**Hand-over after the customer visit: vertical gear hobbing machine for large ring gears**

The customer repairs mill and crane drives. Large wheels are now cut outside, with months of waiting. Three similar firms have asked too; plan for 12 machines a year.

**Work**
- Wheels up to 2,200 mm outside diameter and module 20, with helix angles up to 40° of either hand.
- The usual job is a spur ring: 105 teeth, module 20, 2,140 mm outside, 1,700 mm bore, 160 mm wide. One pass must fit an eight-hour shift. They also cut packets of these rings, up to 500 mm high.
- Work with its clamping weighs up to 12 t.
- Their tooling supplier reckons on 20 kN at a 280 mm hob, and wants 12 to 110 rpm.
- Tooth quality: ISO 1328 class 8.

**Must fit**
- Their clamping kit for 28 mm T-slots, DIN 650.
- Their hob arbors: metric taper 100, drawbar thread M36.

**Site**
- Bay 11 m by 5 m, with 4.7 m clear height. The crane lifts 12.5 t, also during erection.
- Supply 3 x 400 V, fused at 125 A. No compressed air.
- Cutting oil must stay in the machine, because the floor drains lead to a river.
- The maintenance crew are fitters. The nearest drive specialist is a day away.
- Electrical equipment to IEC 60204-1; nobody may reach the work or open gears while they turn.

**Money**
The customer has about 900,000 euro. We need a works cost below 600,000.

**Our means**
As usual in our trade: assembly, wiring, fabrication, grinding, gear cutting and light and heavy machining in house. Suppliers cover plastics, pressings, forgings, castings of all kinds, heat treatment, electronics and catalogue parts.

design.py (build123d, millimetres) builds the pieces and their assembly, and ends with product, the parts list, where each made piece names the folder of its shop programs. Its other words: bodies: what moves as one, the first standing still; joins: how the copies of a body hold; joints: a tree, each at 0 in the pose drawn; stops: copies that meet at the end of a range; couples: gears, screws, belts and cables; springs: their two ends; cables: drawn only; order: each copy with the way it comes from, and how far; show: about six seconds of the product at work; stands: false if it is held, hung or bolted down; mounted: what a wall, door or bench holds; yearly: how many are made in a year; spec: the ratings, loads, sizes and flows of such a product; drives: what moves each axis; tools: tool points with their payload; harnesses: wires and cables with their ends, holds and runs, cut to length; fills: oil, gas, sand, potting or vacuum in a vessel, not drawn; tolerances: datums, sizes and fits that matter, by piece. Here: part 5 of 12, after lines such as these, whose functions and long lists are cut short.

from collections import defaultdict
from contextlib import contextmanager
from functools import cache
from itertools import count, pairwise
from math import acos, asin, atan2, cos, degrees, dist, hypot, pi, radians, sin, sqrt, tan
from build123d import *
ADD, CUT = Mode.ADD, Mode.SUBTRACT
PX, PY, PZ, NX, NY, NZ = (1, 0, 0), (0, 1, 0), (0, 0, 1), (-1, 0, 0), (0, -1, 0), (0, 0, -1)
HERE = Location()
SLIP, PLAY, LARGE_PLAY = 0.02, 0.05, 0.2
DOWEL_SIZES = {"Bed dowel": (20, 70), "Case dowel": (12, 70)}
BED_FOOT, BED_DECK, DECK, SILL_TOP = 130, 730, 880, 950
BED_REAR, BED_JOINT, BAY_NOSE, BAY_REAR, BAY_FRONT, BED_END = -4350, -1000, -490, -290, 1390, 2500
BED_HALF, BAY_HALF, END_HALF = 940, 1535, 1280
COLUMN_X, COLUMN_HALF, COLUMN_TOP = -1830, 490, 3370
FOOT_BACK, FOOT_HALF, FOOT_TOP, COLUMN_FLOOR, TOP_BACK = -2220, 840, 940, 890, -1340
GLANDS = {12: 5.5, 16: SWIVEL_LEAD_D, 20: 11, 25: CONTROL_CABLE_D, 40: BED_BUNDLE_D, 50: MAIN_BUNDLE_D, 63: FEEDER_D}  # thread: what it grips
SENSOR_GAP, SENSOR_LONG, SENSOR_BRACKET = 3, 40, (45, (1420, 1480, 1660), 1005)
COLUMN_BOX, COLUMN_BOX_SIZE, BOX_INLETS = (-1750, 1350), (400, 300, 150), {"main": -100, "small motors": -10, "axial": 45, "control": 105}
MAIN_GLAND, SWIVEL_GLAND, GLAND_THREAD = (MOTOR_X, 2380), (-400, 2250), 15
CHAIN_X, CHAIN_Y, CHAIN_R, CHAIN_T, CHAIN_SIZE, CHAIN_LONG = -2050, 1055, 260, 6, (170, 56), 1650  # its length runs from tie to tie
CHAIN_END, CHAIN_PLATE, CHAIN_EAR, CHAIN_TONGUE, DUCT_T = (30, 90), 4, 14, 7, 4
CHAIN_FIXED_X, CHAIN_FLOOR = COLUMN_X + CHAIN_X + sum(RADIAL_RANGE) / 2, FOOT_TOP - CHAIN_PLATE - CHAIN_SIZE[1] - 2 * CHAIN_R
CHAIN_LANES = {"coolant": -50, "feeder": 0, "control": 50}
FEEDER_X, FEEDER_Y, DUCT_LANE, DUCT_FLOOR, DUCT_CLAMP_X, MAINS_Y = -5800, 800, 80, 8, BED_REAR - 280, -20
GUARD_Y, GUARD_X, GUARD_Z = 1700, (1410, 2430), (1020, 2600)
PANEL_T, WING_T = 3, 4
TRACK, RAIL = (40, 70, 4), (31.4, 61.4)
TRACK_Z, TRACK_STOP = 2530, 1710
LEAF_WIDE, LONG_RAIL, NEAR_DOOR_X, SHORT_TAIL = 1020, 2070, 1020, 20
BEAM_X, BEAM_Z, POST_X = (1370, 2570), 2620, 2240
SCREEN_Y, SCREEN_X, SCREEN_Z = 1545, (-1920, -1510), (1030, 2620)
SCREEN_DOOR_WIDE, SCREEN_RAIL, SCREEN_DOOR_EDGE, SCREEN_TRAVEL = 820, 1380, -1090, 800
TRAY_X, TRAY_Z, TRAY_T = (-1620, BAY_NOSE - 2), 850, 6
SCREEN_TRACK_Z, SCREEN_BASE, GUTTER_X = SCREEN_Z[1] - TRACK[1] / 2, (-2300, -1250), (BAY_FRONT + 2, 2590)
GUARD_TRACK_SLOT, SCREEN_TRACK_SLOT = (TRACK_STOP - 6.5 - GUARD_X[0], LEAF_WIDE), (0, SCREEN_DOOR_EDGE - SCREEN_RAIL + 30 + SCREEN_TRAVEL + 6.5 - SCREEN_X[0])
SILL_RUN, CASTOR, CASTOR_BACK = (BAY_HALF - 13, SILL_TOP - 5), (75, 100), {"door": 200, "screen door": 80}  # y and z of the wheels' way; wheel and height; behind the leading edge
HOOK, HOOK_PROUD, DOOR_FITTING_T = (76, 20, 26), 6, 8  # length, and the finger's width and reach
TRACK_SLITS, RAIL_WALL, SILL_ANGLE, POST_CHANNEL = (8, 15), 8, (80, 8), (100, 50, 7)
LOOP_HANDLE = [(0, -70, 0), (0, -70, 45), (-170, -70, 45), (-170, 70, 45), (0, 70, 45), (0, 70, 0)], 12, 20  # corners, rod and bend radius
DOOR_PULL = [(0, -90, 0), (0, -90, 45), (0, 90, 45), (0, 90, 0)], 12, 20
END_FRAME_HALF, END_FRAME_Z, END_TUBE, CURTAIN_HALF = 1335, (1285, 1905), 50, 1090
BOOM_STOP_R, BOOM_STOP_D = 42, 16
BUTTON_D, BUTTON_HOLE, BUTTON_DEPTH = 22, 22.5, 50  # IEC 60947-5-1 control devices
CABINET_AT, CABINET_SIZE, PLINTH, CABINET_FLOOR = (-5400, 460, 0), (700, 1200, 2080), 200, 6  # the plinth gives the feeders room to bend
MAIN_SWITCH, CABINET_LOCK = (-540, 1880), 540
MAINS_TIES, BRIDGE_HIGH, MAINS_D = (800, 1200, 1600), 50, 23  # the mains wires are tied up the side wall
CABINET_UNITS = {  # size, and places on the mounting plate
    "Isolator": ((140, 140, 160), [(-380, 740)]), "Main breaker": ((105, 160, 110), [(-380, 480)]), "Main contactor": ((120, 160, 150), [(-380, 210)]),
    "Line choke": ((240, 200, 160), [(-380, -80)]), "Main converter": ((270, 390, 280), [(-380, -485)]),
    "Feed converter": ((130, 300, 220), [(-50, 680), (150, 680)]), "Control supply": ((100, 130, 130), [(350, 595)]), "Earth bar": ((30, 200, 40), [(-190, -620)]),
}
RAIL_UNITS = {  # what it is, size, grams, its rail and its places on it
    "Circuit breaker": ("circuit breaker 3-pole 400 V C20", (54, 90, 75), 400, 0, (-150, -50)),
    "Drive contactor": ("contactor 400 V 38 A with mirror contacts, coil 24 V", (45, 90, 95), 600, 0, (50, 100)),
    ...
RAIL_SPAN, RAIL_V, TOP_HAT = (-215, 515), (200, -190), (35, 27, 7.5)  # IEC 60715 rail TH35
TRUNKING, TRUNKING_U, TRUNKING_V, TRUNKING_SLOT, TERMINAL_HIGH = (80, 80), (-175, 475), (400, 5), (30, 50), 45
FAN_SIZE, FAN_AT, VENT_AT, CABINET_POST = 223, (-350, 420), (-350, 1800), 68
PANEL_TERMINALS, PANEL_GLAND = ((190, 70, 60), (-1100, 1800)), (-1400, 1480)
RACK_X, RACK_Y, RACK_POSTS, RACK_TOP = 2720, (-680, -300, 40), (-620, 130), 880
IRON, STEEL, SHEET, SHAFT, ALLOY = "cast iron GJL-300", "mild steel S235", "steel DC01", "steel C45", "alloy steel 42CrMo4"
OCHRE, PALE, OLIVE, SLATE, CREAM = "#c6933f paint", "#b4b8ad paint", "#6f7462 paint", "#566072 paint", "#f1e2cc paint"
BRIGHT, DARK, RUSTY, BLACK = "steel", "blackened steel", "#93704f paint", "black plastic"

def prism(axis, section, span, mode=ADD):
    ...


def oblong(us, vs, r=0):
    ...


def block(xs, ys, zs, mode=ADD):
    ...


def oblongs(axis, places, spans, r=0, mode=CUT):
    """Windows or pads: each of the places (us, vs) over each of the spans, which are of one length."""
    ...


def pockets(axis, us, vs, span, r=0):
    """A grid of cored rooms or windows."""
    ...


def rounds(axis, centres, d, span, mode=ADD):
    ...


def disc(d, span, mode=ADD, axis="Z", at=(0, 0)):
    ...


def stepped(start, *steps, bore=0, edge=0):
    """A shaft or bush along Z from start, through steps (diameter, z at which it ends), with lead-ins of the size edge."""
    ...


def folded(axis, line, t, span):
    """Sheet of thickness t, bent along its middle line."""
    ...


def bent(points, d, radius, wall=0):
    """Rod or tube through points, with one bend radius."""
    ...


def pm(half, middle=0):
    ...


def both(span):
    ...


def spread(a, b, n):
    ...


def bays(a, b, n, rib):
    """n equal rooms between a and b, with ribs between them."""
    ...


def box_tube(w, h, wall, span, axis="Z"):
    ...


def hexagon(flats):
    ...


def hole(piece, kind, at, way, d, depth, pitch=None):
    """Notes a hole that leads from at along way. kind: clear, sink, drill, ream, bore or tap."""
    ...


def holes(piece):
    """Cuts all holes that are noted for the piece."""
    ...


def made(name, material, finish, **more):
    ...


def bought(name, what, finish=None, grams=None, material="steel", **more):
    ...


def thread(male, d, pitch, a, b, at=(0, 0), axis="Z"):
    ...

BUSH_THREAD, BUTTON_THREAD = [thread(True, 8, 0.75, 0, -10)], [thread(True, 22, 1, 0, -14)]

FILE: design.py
@made("Gutter", STEEL, OCHRE)
def make_gutter():
    lip, wall, floor = -BAY_HALF - 5, -END_HALF - TRAY_T / 2, TRAY_Z + TRAY_T / 2
    with BuildPart() as p:
        folded("X", [(lip, SILL_TOP), (lip, floor), (wall, floor), (wall, 810)], TRAY_T, pm((GUTTER_X[1] - GUTTER_X[0]) / 2))
        for xs in both((BED_END - 10 - sum(GUTTER_X) / 2, BED_END)):
            block(xs, (wall - 14, wall + 10), (800, SILL_TOP), CUT)
        holes("Gutter")
    return p.part


@made("Gutter end", STEEL, PALE)
def make_gutter_end():
    with BuildPart() as p:
        block((0, TRAY_T), pm((BAY_HALF + 8 - END_HALF) / 2), (0, 75))
    return p.part


@made("End sill", STEEL, "#4a4a4c paint")
def make_end_sill():
    leg, wall = SILL_ANGLE
    with BuildPart() as p:
        prism("Y", [(0, 0), (0, leg), (-wall, leg), (-wall, wall), (-leg, wall), (-leg, 0)], pm(1240))
        holes("End sill")
    return p.part


@made("End wing", STEEL, PALE)
def make_end_wing():
    with BuildPart() as p:
        prism("X", [(-GUARD_Y, 2470), (-1500, 2470), (-880, 2110), (-900, 1490), (-CURTAIN_HALF, 1490), (-CURTAIN_HALF, DECK + 2), (-1140, DECK + 2), (-GUARD_Y, GUARD_Z[0])], pm(WING_T / 2))
    return p.part


@made("End rail", STEEL, SLATE)
def make_end_rail():
    with BuildPart() as p:
        box_tube(END_TUBE, END_TUBE, 4, pm(END_FRAME_HALF), "Y")
        holes("End rail")
    return p.part


@made("End stile", STEEL, SLATE)
def make_end_stile():
    with BuildPart() as p:
        box_tube(END_TUBE, END_TUBE, 4, (0, END_FRAME_Z[1] - END_FRAME_Z[0] - 2 * END_TUBE))
    return p.part


@made("End post", STEEL, "#4a4a4c paint")
def make_end_post():
    with BuildPart() as p:
        box_tube(END_TUBE, END_TUBE, 4, (0, END_FRAME_Z[0] - DECK))
    return p.part


@made("End curtain", "rubber NBR", "#55555a plastic")
def make_end_curtain():
    with BuildPart() as p:
        block((0, WING_T), pm(CURTAIN_HALF - 2), (DECK + 4, 1480))
        holes("End curtain")
    return p.part


@made("Guard panel", STEEL, OCHRE)
def make_guard_panel():
    with BuildPart() as p:
        block((0, GUARD_X[1] - GUARD_X[0]), pm(PANEL_T / 2), (0, BEAM_Z - GUARD_Z[0]))
    return p.part


@made("Guard beam", STEEL, OCHRE)
def make_guard_beam():
    with BuildPart() as p:
        box_tube(40, 60, 4, (0, BEAM_X[1] - BEAM_X[0]), "X")
    return p.part


@made("Guard post", STEEL, OCHRE)
def make_guard_post():
    wide, deep, wall = POST_CHANNEL
    with BuildPart() as p:
        block(pm(wide / 2), (-deep, 0), (0, BEAM_Z + 18))
        block(pm(wide / 2 - wall), (-deep, -wall), (0, BEAM_Z + 18), CUT)
    return p.part


@made("Post foot", STEEL, "#57534d paint")
def make_post_foot():
    with BuildPart() as p:
        prism("Z", oblong(pm(130), (-130, 30), 10), (0, 12))
        rounds("Z", [(x, -80) for x in pm(95)], 18, (0, 12), CUT)
    return p.part


@made("Guard brace", STEEL, OCHRE)
def make_guard_brace():
    with BuildPart() as p:
        prism("Y", [(0, 0), (45, 0), (780, -660), (780, -700.4)], pm(20))
    return p.part


def door_track(long, slot):
    """A tube slit below for the leaf, and above over the span slot for the rail's stop screw."""
    wide, high, wall = TRACK
    box_tube(wide, high, wall, (0, long), "X")
    block((0, long), pm(TRACK_SLITS[0] / 2), (-high / 2, 0), CUT)
    block(slot, pm(TRACK_SLITS[1] / 2), (0, high / 2), CUT)


@made("Guard track", STEEL, OCHRE)
def make_guard_track():
    with BuildPart() as p:
        door_track(LEAF_WIDE, GUARD_TRACK_SLOT)
    return p.part


@made("Screen track", STEEL, OCHRE)
def make_screen_track():
    with BuildPart() as p:
        door_track(SCREEN_X[1] - SCREEN_X[0], SCREEN_TRACK_SLOT)
    return p.part


def door_rail(name, long):
    y, z = (size / 2 for size in RAIL)
    half = [(y - 3, -z), (y, 3 - z), (y, z - 3), (y - 3, z)]
    prism("X", half + [(-u, -v) for u, v in half], pm(long / 2))
    block(pm(long / 2), (-RAIL[0] / 2, RAIL[0] / 2 - RAIL_WALL), pm(RAIL[1] / 2 - RAIL_WALL), CUT)
    holes(name)


@made("Long rail", STEEL, OCHRE)
def make_long_rail():
    with BuildPart() as p:
        door_rail("Long rail", LONG_RAIL)
    return p.part


@made("Short rail", STEEL, OCHRE)
def make_short_rail():
    with BuildPart() as p:
        door_rail("Short rail", LEAF_WIDE)
    return p.part

@made("Screen rail", STEEL, OCHRE)
def make_screen_rail():
    with BuildPart() as p:
        door_rail("Screen rail", SCREEN_RAIL)
    return p.part


def door_leaf(wide, high):
    """It hangs from z = 0 by a tongue, and its upright edges are folded in."""
    edge = (wide - PANEL_T) / 2
    folded("Z", [(-edge, 22), (-edge, 0), (edge, 0), (edge, 22)], PANEL_T, (-high, 0))
    for xs in both((edge - 15, edge + 5)):
        block(xs, pm(25), (-35, 0), CUT)


@made("Guard leaf", STEEL, OCHRE)
def make_guard_leaf():
    with BuildPart() as p:
        door_leaf(LEAF_WIDE, TRACK_Z - RAIL[1] / 2 - GUARD_Z[0] - 5)
    return p.part


@made("Door hook", STEEL, OCHRE)
def make_door_hook():
    """By a pair of these the door draws the middle door shut, and keeps it so"""
    long, wide, reach = HOOK
    with BuildPart() as p:
        prism("Z", [(0, 0), (long, 0), (long, DOOR_FITTING_T), (wide, DOOR_FITTING_T, 2), (wide, reach, 2), (0, reach, 2)], pm(DOOR_FITTING_T / 2))
    return p.part


@made("Castor arm", STEEL, OCHRE)
def make_castor_arm():
    """It reaches from the leaf, at y = 0, over the sill"""
    reach = GUARD_Y - 1.5 * (PANEL_T + TRACK[0]) - SILL_RUN[0] + 28
    with BuildPart() as p:
        prism("Z", [(10 - CASTOR_BACK["door"], 0), (60, 0), (35, reach, 8), (-35, reach, 8), (10 - CASTOR_BACK["door"], 20, 8)], pm(DOOR_FITTING_T / 2))
    return p.part


@bought("Door castor", "fixed steel castor 75 x 20, 100 high, 1.5 kN, to weld on", "zinc steel", 800)
def make_door_castor():
    d, high = CASTOR
    with BuildPart() as p:
        disc(d, pm(10), axis="Y", at=(0, d / 2))
        for ys in both((10, 13)):
            prism("Y", [(-12, d / 2 - 12, 8), (12, d / 2 - 12, 8), (28, high), (-28, high)], ys)
        prism("Z", oblong(pm(30), pm(25), 5), (high - 4, high))
    return p.part


@made("Screen leaf", STEEL, OCHRE)
def make_screen_leaf():
    with BuildPart() as p:
        door_leaf(SCREEN_DOOR_WIDE, SCREEN_TRACK_Z - RAIL[1] / 2 - SCREEN_Z[0] - 15)
    return p.part


@made("Loop handle", STEEL, "#8a5a22 paint")
def make_loop_handle():
    with BuildPart() as p:
        bent(*LOOP_HANDLE)
    return p.part


@made("Door pull", STEEL, OCHRE)
def make_door_pull():
    with BuildPart() as p:
        bent(*DOOR_PULL)
    return p.part


@made("Screen base", STEEL, "#8b8478 paint")
def make_screen_base():
    with BuildPart() as p:
        box_tube(40, 60, 4, (0, SCREEN_BASE[1] - SCREEN_BASE[0]), "X")
    return p.part


@made("Screen panel", STEEL, OCHRE)
def make_screen_panel():
    edge, high = (SCREEN_X[1] - SCREEN_X[0] - PANEL_T) / 2, SCREEN_Z[1] - SCREEN_Z[0]
    with BuildPart() as p:
        folded("Z", [(-edge, 18), (-edge, 0), (edge, 0), (edge, 18)], PANEL_T, (0, high))
        for xs in both((edge - 10, edge + 5)):
            block(xs, pm(25), (high - TRACK[1] - 2, high), CUT)
    return p.part


@made("Screen wing", STEEL, "#9a9a84 paint")
def make_screen_wing():
    with BuildPart() as p:
        folded("Z", [(-50, -122), (0, -122), (0, 122), (-50, 122)], WING_T, (0, 2505 - TRAY_Z - TRAY_T))
        holes("Screen wing")
    return p.part


@made("Screen flap", "rubber NBR", "#4d4530 plastic")
def make_screen_flap():
    with BuildPart() as p:
        block((0, 4), pm(45), pm(740))
        holes("Screen flap")
    return p.part


# ---- arbor rack

@made("Rack base", STEEL, "#3d3835 paint")
def make_rack_base():
    with BuildPart() as p:
        prism("Z", oblong((-125, 65), (RACK_Y[0] - 80, RACK_POSTS[1] + 40), 10), (0, 40))
        for y in RACK_Y:
            hole("Rack base", "sink", (0, y, 40), NZ, 90, 15)
        holes("Rack base")
    return p.part


@made("Rack post", STEEL, "#3d3835 paint")
def make_rack_post():
    with BuildPart() as p:
        box_tube(40, 40, 3, (0, RACK_TOP - 40))
    return p.part


@made("Rack yoke", STEEL, "#6f6a60 paint")
def make_rack_yoke():
    with BuildPart() as p:
        block((-120, -70), (RACK_Y[0] - 65, RACK_POSTS[1] + 20), (0, 10))
        for y in RACK_Y:
            block((-70, 50), pm(62, y), (0, 10))
            prism("Z", oblong((-47, 120), pm(47, y), 40), (0, 10), CUT)
    return p.part


@made("Rack stay", STEEL, "#2a2624 paint")
def make_rack_stay():
    reach = RACK_X - 120 - BED_END - 3
    with BuildPart() as p:
        folded("Z", [(3, -260), (3, -200), (reach, -40), (reach, 20)], 6, pm(15))
        holes("Rack stay")
    return p.part


# ---- cabinet: its front is x = 0

@made("Cabinet plinth", STEEL, "#2e3134 paint")
def make_cabinet_plinth():
    deep, wide, _ = CABINET_SIZE
    with BuildPart() as p:
        folded("X", [(30, 2), (-30, 2), (-30, PLINTH - 2), (30, PLINTH - 2)], 4, pm(deep / 2 - 10))
        rounds("Z", [(x, 8) for x in pm(deep / 2 - 60)], 13.5, (0, 4), CUT)  # for floor anchors
    return p.part


@made("Cabinet shell", SHEET, "#8fa39c paint")
def make_cabinet_shell():
    deep, wide, high = CABINET_SIZE
    half = [(-1, wide / 2 - 40), (-1, wide / 2 - 1), (1 - deep, wide / 2 - 1)]
    with BuildPart() as p:
        folded("Z", half + [(x, -y) for x, y in half[::-1]], 2, (PLINTH + CABINET_FLOOR, high - 3))
        disc(BUTTON_HOLE, (-wide / 2, 2 - wide / 2), CUT, "Y", MAIN_SWITCH)
        oblongs("Y", [[pm(FAN_SIZE / 2, v) for v in at] for at in (FAN_AT, VENT_AT)], [(wide / 2 - 2, wide / 2)])
    return p.part


@made("Cabinet lid", STEEL, "#8fa39c paint")
def make_cabinet_lid():
    deep, wide, _ = CABINET_SIZE
    with BuildPart() as p:
        prism("Z", oblong((-deep, 0), pm(wide / 2), 5), (0, 3))
        holes("Cabinet lid")
    return p.part


@bought("Tie bridge", f"weld-on cable tie bridge 80 x 20 x {BRIDGE_HIGH}", "zinc steel")
def make_tie_bridge():
    with BuildPart() as p:
        folded("Y", [(-40, 1), (-22, 1), (-22, BRIDGE_HIGH - 1), (22, BRIDGE_HIGH - 1), (22, 1), (40, 1)], 2, pm(10))
    return p.part


@bought("Cabinet eye", "forged weld-on lifting eye, 30 inside, 340 kg", DARK)
def make_cabinet_eye():
    with BuildPart() as p:
        stepped(0, (30, 10), edge=2)
        with Locations((0, 0, 30)):
            Torus(21, 6, rotation=(90, 0, 0))
    return p.part


@made("Cabinet door", SHEET, "#3f9be0 paint")
def make_cabinet_door():
    """Its hinge axis is Z, it reaches along +X and faces -Y."""
    _, wide, high = CABINET_SIZE
    with BuildPart() as p:
        folded("Z", [(9, 22 - PLAY), (9, -5), (wide / 2 - 13, -5), (wide / 2 - 13, 22 - PLAY)], 2, pm((high - PLINTH) / 2))
        disc(20.2, (-6, -4), CUT, "Y", (CABINET_LOCK, 0))
    return p.part


@bought("Hinge pin half", "weld-on hinge 16 x 100", "zinc steel")
def make_hinge_pin_half():
    with BuildPart() as p:
        for zs in both((25, 50)):
            disc(15, zs)
            block(pm(4), (0, 22), zs)
        block(pm(4), (14, 22), pm(50))
        disc(8, pm(25))
    return p.part


@bought("Hinge eye half", "weld-on hinge 16 x 100", "zinc steel")
def make_hinge_eye_half():
    with BuildPart() as p:
        disc(15, pm(25 - PLAY))
        block((0, 8), (0, 7), pm(25 - PLAY))
        disc(8.1, pm(25), CUT)
    return p.part


@made("Mounting plate", "galvanised steel DX51D", "zinc steel")
def make_mounting_plate():
    """The units' screws are tapped into its 3 mm sheet, as in such cabinets"""
    with BuildPart() as p:
        folded("Y", [(-530, -30), (-530, -1.5), (530, -1.5), (530, -30)], 3, pm(880))
        holes("Mounting plate")
    return p.part


def cabinet_unit(name):
    wide, high, deep = CABINET_UNITS[name][0]
    block(pm(wide / 2), pm(high / 2 + 20), (0, 4))
    prism("Z", oblong(pm(wide / 2), pm(high / 2), 5), (4, deep))
    holes(name)


@bought("Main converter", "thyristor converter 400 V 110 A for a DC motor", "#4b5057 paint", 16000)
def make_main_converter():
    with BuildPart() as p:
        cabinet_unit("Main converter")
    return p.part


@bought("Feed converter", "feed drive converter 400 V 4 kW", "#4b5057 paint", 5000)
def make_feed_converter():
    with BuildPart() as p:
        cabinet_unit("Feed converter")
    return p.part


@bought("Isolator", "isolator 3-pole 400 V 125 A, with side shaft", "#4b5057 paint", 1800)
def make_isolator():
    (u, v), = CABINET_UNITS["Isolator"][1]
    deep, wide, high = CABINET_SIZE
    with BuildPart() as p:
        cabinet_unit("Isolator")
        block((60 - wide / 2 - u, 0), pm(4, MAIN_SWITCH[1] - (high + PLINTH) / 2 - v), pm(4, MAIN_SWITCH[0] + deep - 32))
    return p.part


@bought("Main breaker", "moulded-case circuit breaker 3-pole 400 V 100 A", "#4b5057 paint", 2000)
def make_main_breaker():
    with BuildPart() as p:
        cabinet_unit("Main breaker")
    return p.part


@bought("Main contactor", "contactor 400 V 115 A with mirror contacts, coil 24 V", "#4b5057 paint", 3500)
def make_main_contactor():
    with BuildPart() as p:
        cabinet_unit("Main contactor")
    return p.part


@bought("Earth bar", "earth bar with clamps to 70 mm2", "brass", 700, "brass")
def make_earth_bar():
    with BuildPart() as p:
        cabinet_unit("Earth bar")
    return p.part


for kind, (what, _, grams, *_) in RAIL_UNITS.items():
    bought(kind, what, "#d9b520 plastic" if kind == "Safety controller" else "#b9bcbd plastic", grams, "PA6")


@cache
def make_rail_unit(kind):
    """It lies on the rail at z = 0, and two sprung claws hook behind the rail's edges."""
    (wide, high, deep), edge = RAIL_UNITS[kind][1], TOP_HAT[0] / 2
    with BuildPart() as p:
        block(pm(wide / 2), pm(high / 2), (0, deep - 8))
        block(pm(wide / 2), pm(22), (0, deep))
        for s in (-1, 1):
            block(pm(wide / 2), (s * (edge - 1), s * (edge + 4)), (0, 16), CUT)
            prism("X", [(s * edge, 16), (s * edge, -1), (s * (edge - 0.6), -1), (s * (edge - 0.6), -1.5), (s * (edge + 0.6), -5), (s * (edge + 1.4), -5), (s * (edge + 1.4), 16)], pm(12))
    return p.part


@bought("Top-hat rail", "mounting rail IEC 60715 TH35-7.5, 730 long", "zinc steel")
def make_top_hat_rail():
    brim, crown, high = TOP_HAT
    half = [(crown / 2, 0), (crown / 2, high - 1), (brim / 2, high - 1), (brim / 2, high), (crown / 2 - 1, high), (crown / 2 - 1, 1)]
    with BuildPart() as p:
        prism("X", half + [(-y, z) for y, z in half[::-1]], RAIL_SPAN)
        holes("Top-hat rail")
    return p.part


@bought("Wire trunking", "slotted wire trunking 80 x 80 with lid, self-adhesive", "#8c9094 plastic", None, "PVC")
def make_wire_trunking():
    (wide, high), (slot, pitch) = TRUNKING, TRUNKING_SLOT
    with BuildPart() as p:
        block(TRUNKING_U, pm(wide / 2), (0, high))
        block(TRUNKING_U, pm(wide / 2 - 2), (2, high - 2), CUT)
        pockets("Y", [pm(slot / 2, u) for u in range(TRUNKING_U[0] + pitch // 2, TRUNKING_U[1], pitch)], [(12, high - 4)], pm(wide / 2))
    return p.part


def filter_frame(deep):
    """A louvred filter on a wall 2 thick, which it holds by two barbed tongues."""
    half = FAN_SIZE / 2
    block(pm(half), pm(half), (-deep, 0))
    prism("Z", oblong(pm(half + 16), pm(half + 16), 8), (0, 12))
    pockets("Z", [pm(half - 8)], bays(*pm(half - 8), 10, 8), (4, 12))
    for s in (-1, 1):
        block((s * (half - 4), s * half), pm(16), (-25, 0), CUT)
        prism("Y", [(s * (half - 1.4), -25), (s * half, -25), (s * half, -8), (s * (half + 0.6), -3), (s * (half + 0.6), -2), (s * (half - 1.4), -2)], pm(15))


@bought("Cabinet fan", "filter fan 24 V 20 W, 230 m3/h, snap-in", "#8fa39c plastic", 1400, "ABS")
def make_cabinet_fan():
    with BuildPart() as p:
        filter_frame(100)
    return p.part


@bought("Outlet filter", "outlet filter 255 x 255, snap-in", "#8fa39c plastic", 400, "ABS")
def make_outlet_filter():
    with BuildPart() as p:
        filter_frame(30)
    return p.part


@made("Cabinet post", STEEL, "#8fa39c paint")
def make_cabinet_post():
    """Both doors lock behind it"""
    low, high = PLINTH + CABINET_FLOOR + 2, CABINET_SIZE[2] - 5
    with BuildPart() as p:
        folded("Y", [(-45, low), (-2, low), (-2, high), (-45, high)], 4, pm(CABINET_POST / 2))
        holes("Cabinet post")
    return p.part


@bought("Panel terminals", "terminal block with 24 terminals 1.5 mm2, on a foot", "#b9bcbd plastic", 350, "PA6")
def make_panel_terminals():
    wide, high, deep = PANEL_TERMINALS[0]
    with BuildPart() as p:
        block(pm(wide / 2 + 20), pm(17), (0, 4))
        block(pm(wide / 2), pm(high / 2), (4, deep))
        holes("Panel terminals")
    return p.part


@bought("Door sensor", "inductive safety sensor M12x1, two channels, 24 V 0.5 W, with M12 connector", "zinc steel", 25, threads=[thread(True, 12, 1, 0, SENSOR_LONG)])
def make_door_sensor():
    """It senses at z = 0, toward -Z."""
    with BuildPart() as p:
        disc(12, (0, SENSOR_LONG))
    return p.part


@made("Sensor bracket", STEEL, OCHRE)
def make_sensor_bracket():
    """Stands inside the sill where the shut doors meet"""
    half, (foot, web, tip), shelf = SENSOR_BRACKET
    with BuildPart() as p:
        folded("X", [(-foot, DECK + TRAY_T / 2), (-web, DECK + TRAY_T / 2), (-web, shelf + TRAY_T / 2), (-tip, shelf + TRAY_T / 2)], TRAY_T, pm(half))
        holes("Sensor bracket")
    return p.part


@bought("Line choke", "three-phase line choke 400 V 100 A", "#7a4a2c paint", 22000)
def make_line_choke():
    with BuildPart() as p:
        cabinet_unit("Line choke")
    return p.part


@bought("Control supply", "power supply 400 V to 24 V 240 W, with electronic fuses", "aluminium", 2000, "aluminium")
def make_control_supply():
    with BuildPart() as p:
        cabinet_unit("Control supply")
    return p.part


@bought("Main switch", "lockable main switch drive 22 mm, for an isolator 400 V 125 A", BLACK, 400, "PA6", threads=BUTTON_THREAD)
def make_main_switch():
    with BuildPart() as p:
        disc(BUTTON_D, (-60, 0))
        prism("Z", oblong(pm(60), pm(60), 8), (0, 12))
        prism("Z", oblong(pm(12), (-90, 40), 8), (12, 50))
    return p.part


# ---- the cables' ways

@made("Cabinet floor", STEEL, "#8fa39c paint")
def make_cabinet_floor():
    deep, wide, _ = CABINET_SIZE
    with BuildPart() as p:
        prism("Z", oblong((-deep, 0), pm(wide / 2), 5), (0, CABINET_FLOOR))
        holes("Cabinet floor")
    return p.part


DUCT_FIXINGS = (CABINET_AT[0] + 110, DUCT_CLAMP_X - 140)


@made("Duct floor", STEEL, "#57534d paint")
def make_duct_floor():
    with BuildPart() as p:
        block((CABINET_AT[0] + 10, BED_REAR - 10), pm(200), (0, DUCT_FLOOR))
        block((FEEDER_X - 60, CABINET_AT[0] + 10), pm(150), (0, DUCT_FLOOR))
        rounds("Z", [(x, y) for x in DUCT_FIXINGS for y in pm(130)], 11, (0, DUCT_FLOOR), CUT)  # for floor anchors
        holes("Duct floor")
    return p.part


@made("Floor duct", STEEL, "#57534d paint")
def make_floor_duct():
    half = [(200, 2), (150, 2), (105, 68)]
    with BuildPart() as p:
        folded("X", half + [(-y, z) for y, z in half[::-1]], DUCT_T, (CABINET_AT[0] + 10, DUCT_CLAMP_X - 40))
        holes("Floor duct")
    return p.part


def tie_bridge():
    """Two slots for each of the ties that hold the chain's cables and hose."""
    pockets("Z", [pm(20)], [pm(5, y) for lane in CHAIN_LANES.values() for y in pm(17, lane)], (-CHAIN_T, 0), 4)


@made("Chain tray", STEEL, OCHRE)
def make_chain_tray():
    wall = BED_HALF + CHAIN_T / 2 - CHAIN_Y
    with BuildPart() as p:
        folded("X", [(wall, 90), (wall, -CHAIN_T / 2), (-wall, -CHAIN_T / 2), (-wall, 45)], CHAIN_T, (-100, 800))
        tie_bridge()
        holes("Chain tray")
    return p.part


@made("Chain arm", STEEL, OCHRE)
def make_chain_arm():
    with BuildPart() as p:
        prism("Z", oblong(pm(90), (FOOT_HALF - 88 - CHAIN_Y, CHAIN_SIZE[0] / 2 + 25), 15), (-CHAIN_T, 0))
        tie_bridge()
        holes("Chain arm")
    return p.part


DRAG_CHAIN = "energy chain 150 x 46 inside, radius 260, with end brackets"


def energy_chain(lying):
    """From its fixed tie at the origin along +X, round its bend, and back to the column's arm: the links that lie in the tray, or the rest."""
    (wide, high), upper = CHAIN_SIZE, COLUMN_X + CHAIN_X - CHAIN_FIXED_X
    bend, middle = (CHAIN_LONG - pi * CHAIN_R + upper) / 2, CHAIN_R + high / 2
    loop = lambda r: [(-1000, middle - r), (bend + r, middle - r, r - 0.01), (bend + r, middle + r, r - 0.01), (-1000, middle + r)]
    windows = [Pos(bend, 0, middle) * Rot(0, -a, 0) * Pos(0, 0, -CHAIN_R) for a in spread(0, 180, 13)]
    windows += [Pos(x, 0, middle + z) for start, z in ((0, -CHAIN_R), (upper, CHAIN_R)) for x in range(round(bend) - 68, round(start) + CHAIN_END[1] + 20, -68)]
    with BuildPart(mode=Mode.PRIVATE) as room:
        prism("Y", loop(CHAIN_R + high / 2 - 5), pm(wide / 2 - 10))
        prism("Y", loop(CHAIN_R - high / 2 + 5), pm(wide / 2), CUT)
    with BuildPart(mode=Mode.PRIVATE) as chain:
        prism("Y", loop(CHAIN_R + high / 2), pm(wide / 2))
        block([upper + x for x in CHAIN_END], pm(wide / 2 + CHAIN_EAR), (2 * middle - high, 2 * middle + CHAIN_PLATE))
        block(CHAIN_END, pm(wide / 2 + CHAIN_EAR), (0, high))
        prism("Y", loop(CHAIN_R - high / 2), pm(wide / 2), CUT)
        add(room.part, mode=CUT)
        with Locations(*windows):
            Box(44, wide - 20, high + 4, mode=CUT)
        for start, zs, tongue in ((0, (0, middle), (0, CHAIN_TONGUE)), (upper, (middle, 2 * middle), (2 * middle - CHAIN_TONGUE, 2 * middle + CHAIN_PLATE))):
            block((-1000, start + CHAIN_END[0]), pm(wide), zs, CUT)
            oblongs("Z", [((start - 20, start + CHAIN_END[0] + 10), pm(12, lane)) for lane in CHAIN_LANES.values()], [tongue], mode=ADD)
        block((-100, bend - 34), pm(wide), (0, middle), Mode.INTERSECT if lying else CUT)
    add(chain.part)


@bought("Chain foot", DRAG_CHAIN, BLACK, 700, "PA6")
def make_chain_foot():
    with BuildPart() as p:
        energy_chain(lying=True)
        holes("Chain foot")
    return p.part


@bought("Chain loop", DRAG_CHAIN, BLACK, 4000, "PA6")
def make_chain_loop():
    with BuildPart() as p:
        energy_chain(lying=False)
        holes("Chain loop")
    return p.part


@bought("Column terminal box", "terminal box 400 x 300 x 150, IP65, with terminals 500 V 125 A and sockets", "#8f9499 paint", 7500)
def make_column_terminal_box():
    wide, high, deep = COLUMN_BOX_SIZE
    with BuildPart() as p:
        prism("Z", oblong(pm(wide / 2), pm(high / 2), 8), (0, deep - 15))
        prism("Z", oblong(pm(wide / 2 + 3), pm(high / 2 + 3), 11), (deep - 15, deep))
        block(pm(25), pm(high / 2 + 30), (0, 4))
        holes("Column terminal box")
    return p.part


@cache
def make_wall_gland(d):
    with BuildPart() as p:
        stepped(-GLAND_THREAD, (d, 0), (d + 3, 30))
        prism("Z", hexagon(d + 5), (0, 8))
        disc(GLANDS[d], (-GLAND_THREAD, 30), CUT)
    return p.part


# ---- fasteners

PITCHES = {4: 0.7, 5: 0.8, 6: 1, 8: 1.25, 10: 1.5, 12: 1.75, 16: 2, 20: 2.5, 24: 3, 27: 3, 30: 3.5}
CLEARANCES = {4: 4.5, 5: 5.5, 6: 6.6, 8: 9, 10: 11, 12: 13.5, 16: 17.5, 20: 22, 24: 26, 30: 33}
HEADS = {4: (7, 3), 5: (8.5, 4), 6: (10, 5), 8: (13, 6), 10: (16, 8), 12: (18, 10), 16: (24, 14), 20: (30, 17), 24: (36, 19), 30: (45, 22)}  # diameter, key


@cache
def make_cap_screw(d, length):
    head, key = HEADS[d]
    with BuildPart() as p:
        stepped(-length, (d, 0), (head, d))
        prism("Z", hexagon(key), (0.45 * d, d), CUT)
    return p.part


@bought("Set screw", "ISO4026 M6x8")
def make_set_screw():
    with BuildPart() as p:
        disc(6, (-8, 0))
        prism("Z", hexagon(3), (-3, 0), CUT)
    return p.part


@bought("Hinge pin", "coiled spring pin ISO 8750 10x60", DARK, None, "spring steel")
def make_hinge_pin():
    with BuildPart() as p:
        stepped(0, (10.08, 60), bore=6, edge=0.5)
    return p.part


@bought("Stop pin", f"ISO2338 {BOOM_STOP_D}x40")
def make_stop_pin():
    with BuildPart() as p:
        disc(BOOM_STOP_D, (0, 40))
    return p.part


for kind, size in DOWEL_SIZES.items():
    bought(kind, "ISO2338 {}x{}".format(*size))


@cache
def make_dowel(kind):
    d, long = DOWEL_SIZES[kind]
    with BuildPart() as p:
        stepped(0, (d, long), edge=d / 10)
    return p.part


# ---------------------------------------------------------------- layout
# In the order of assembly. Each call places copies, and notes their body, joins and step.
# Cap screws are of class 12.9. Screws, studs and lock nuts on what turns or shakes are set with threadlocker, which is no join here
# The beds' joints, the labyrinth ring and worm hatch, the trays, the gear case, the oil tank's lid and pump, and screws and dowels that pass a wet wall are set in liquid sealant, which isn't drawn

PLACES, BODIES, BODY_OF = defaultdict(list), defaultdict(list, frame=[]), {}
JOINS, JOINTS, COUPLES, STOPS, ORDER, MOUNTED, HARNESSES = [], [], [], [], [], [], []
REAMED_TOGETHER = []
SHUT, LOCKED = {}, {}  # door or lock: the value of its joint at which it is shut
open_groups = [ORDER]
CUTTING_LIST = {  # harness: the free lengths of its runs, in turn
    "Shift motor cable": [690, 1150, 1240, 305, 1020, 600, 86],
    "Mains": [205, 125, 435, 475, 404, 404, 730],
    "Main breaker links": [103, 103, 103],
    "Main contactor links": [103, 103, 103],
    "Line choke links": [103, 103, 103],
    "Main converter links": [103, 103, 103],
    "Cabinet wiring": [110, 100, 100, 50, 50, 50, 50, 50, 50, 135, 135, 135, 160, 160, 160, 160, 140, 140, 140, 140, 165, 110, 100, 50, 50, 50, 100, 50, 50, 50, 50, 155, 155, 155, 155, 135, 135, 135,
                       135, 135, 150, 150, 165, 170, 335, 410, 340, 400, 195, 100, 890],
    "Control feeder": [790, 1275, 1180, 1690, 830],
    "Feeder": [700, 645, 655, 134, 1275, 1195, 1650, 945, 865, 820],
    "Coolant hose": [7650, 1675, 1425, 1090, 1325],
    "Bed cables": [630, 625, 620, 630, 630, 880, 625, 650, 620, 530, 146, 1275, 137, 390, 620, 620, 370, 905, 570, 955, 250, 365, 280, 460, 4570, 3120, 4450, 150, 175, 135, 1230, 150, 175, 135, 255],
    "Radial limit cable": [565],
    "Axial limit cable": [790, 715],
    "Blower cable": [890],
    "Panel cable": [1075, 455],
    "Helix door lead": [655],
    "Store door lead": [680],
    "Counter lead": [95],
    "Board link": [375],
    "Setting loom": [115, 55, 55, 65, 140, 140, 140, 110, 185, 140, 170],
    "Cycle loom": [95, 105, 55, 155, 55, 80, 60, 60, 205, 65, 75],
    "Panel loom": [335, 55, 105, 195, 150, 160, 125, 85, 120],
    "Readout supply": [1075, 535],
    "Scale cable": [675],
    "Pendant cable": [910, 935, 855, 615, 2605, 2240, 45, 45, 105, 52, 52, 52, 105, 52, 105, 90, 105, 39, 75, 75, 85, 85, 90, 85, 85, 90, 52],
}


def new_copy(piece, at, body):
    PLACES[piece].append(at)
    name = f"{piece}-{len(PLACES[piece])}"
    BODIES[body].append(name)
    BODY_OF[name] = body
    return name


def step(names, way, travel):
    """way: the direction the copies come from, or the step's own words."""
    words = way if isinstance(way, dict) else {"from": way, "travel": travel}
    open_groups[-1].append({"put": list(names), **(words if open_groups[-1] else {})})


def join(name, **joins):
    JOINS.extend([name, other, kind] for kind, others in joins.items() for other in ([others] if isinstance(others, str) else others))


def put_all(piece, places, body="frame", way=PZ, travel=300, **joins):
    names = [new_copy(piece, at, body) for at in places]
    step(names, way, travel)
    for name in names:
        join(name, **joins)
    return names


def put(piece, at=HERE, body="frame", way=PZ, travel=300, **joins):
    return put_all(piece, [at], body, way, travel, **joins)[0]


def put_unit(fixed, moving, way, travel):
    """The two parts of a bought unit, each as (piece, place, body)."""
    names = new_copy(*fixed), new_copy(*moving)
    step(names, way, travel)
    return names


@contextmanager
def group(name, way=PZ, travel=300):
    """What is built aside first, and then comes from way."""
    open_groups.append([])
    yield
    ORDER.append({"group": name, "steps": open_groups.pop()})
    step(["@" + name], way, travel)


def own_place(name, frame):
    """The copy's piece, and the place frame in that piece's coordinates."""
    piece, _, number = name.rpartition("-")
    return piece, PLACES[piece][int(number) - 1].inverse() * frame
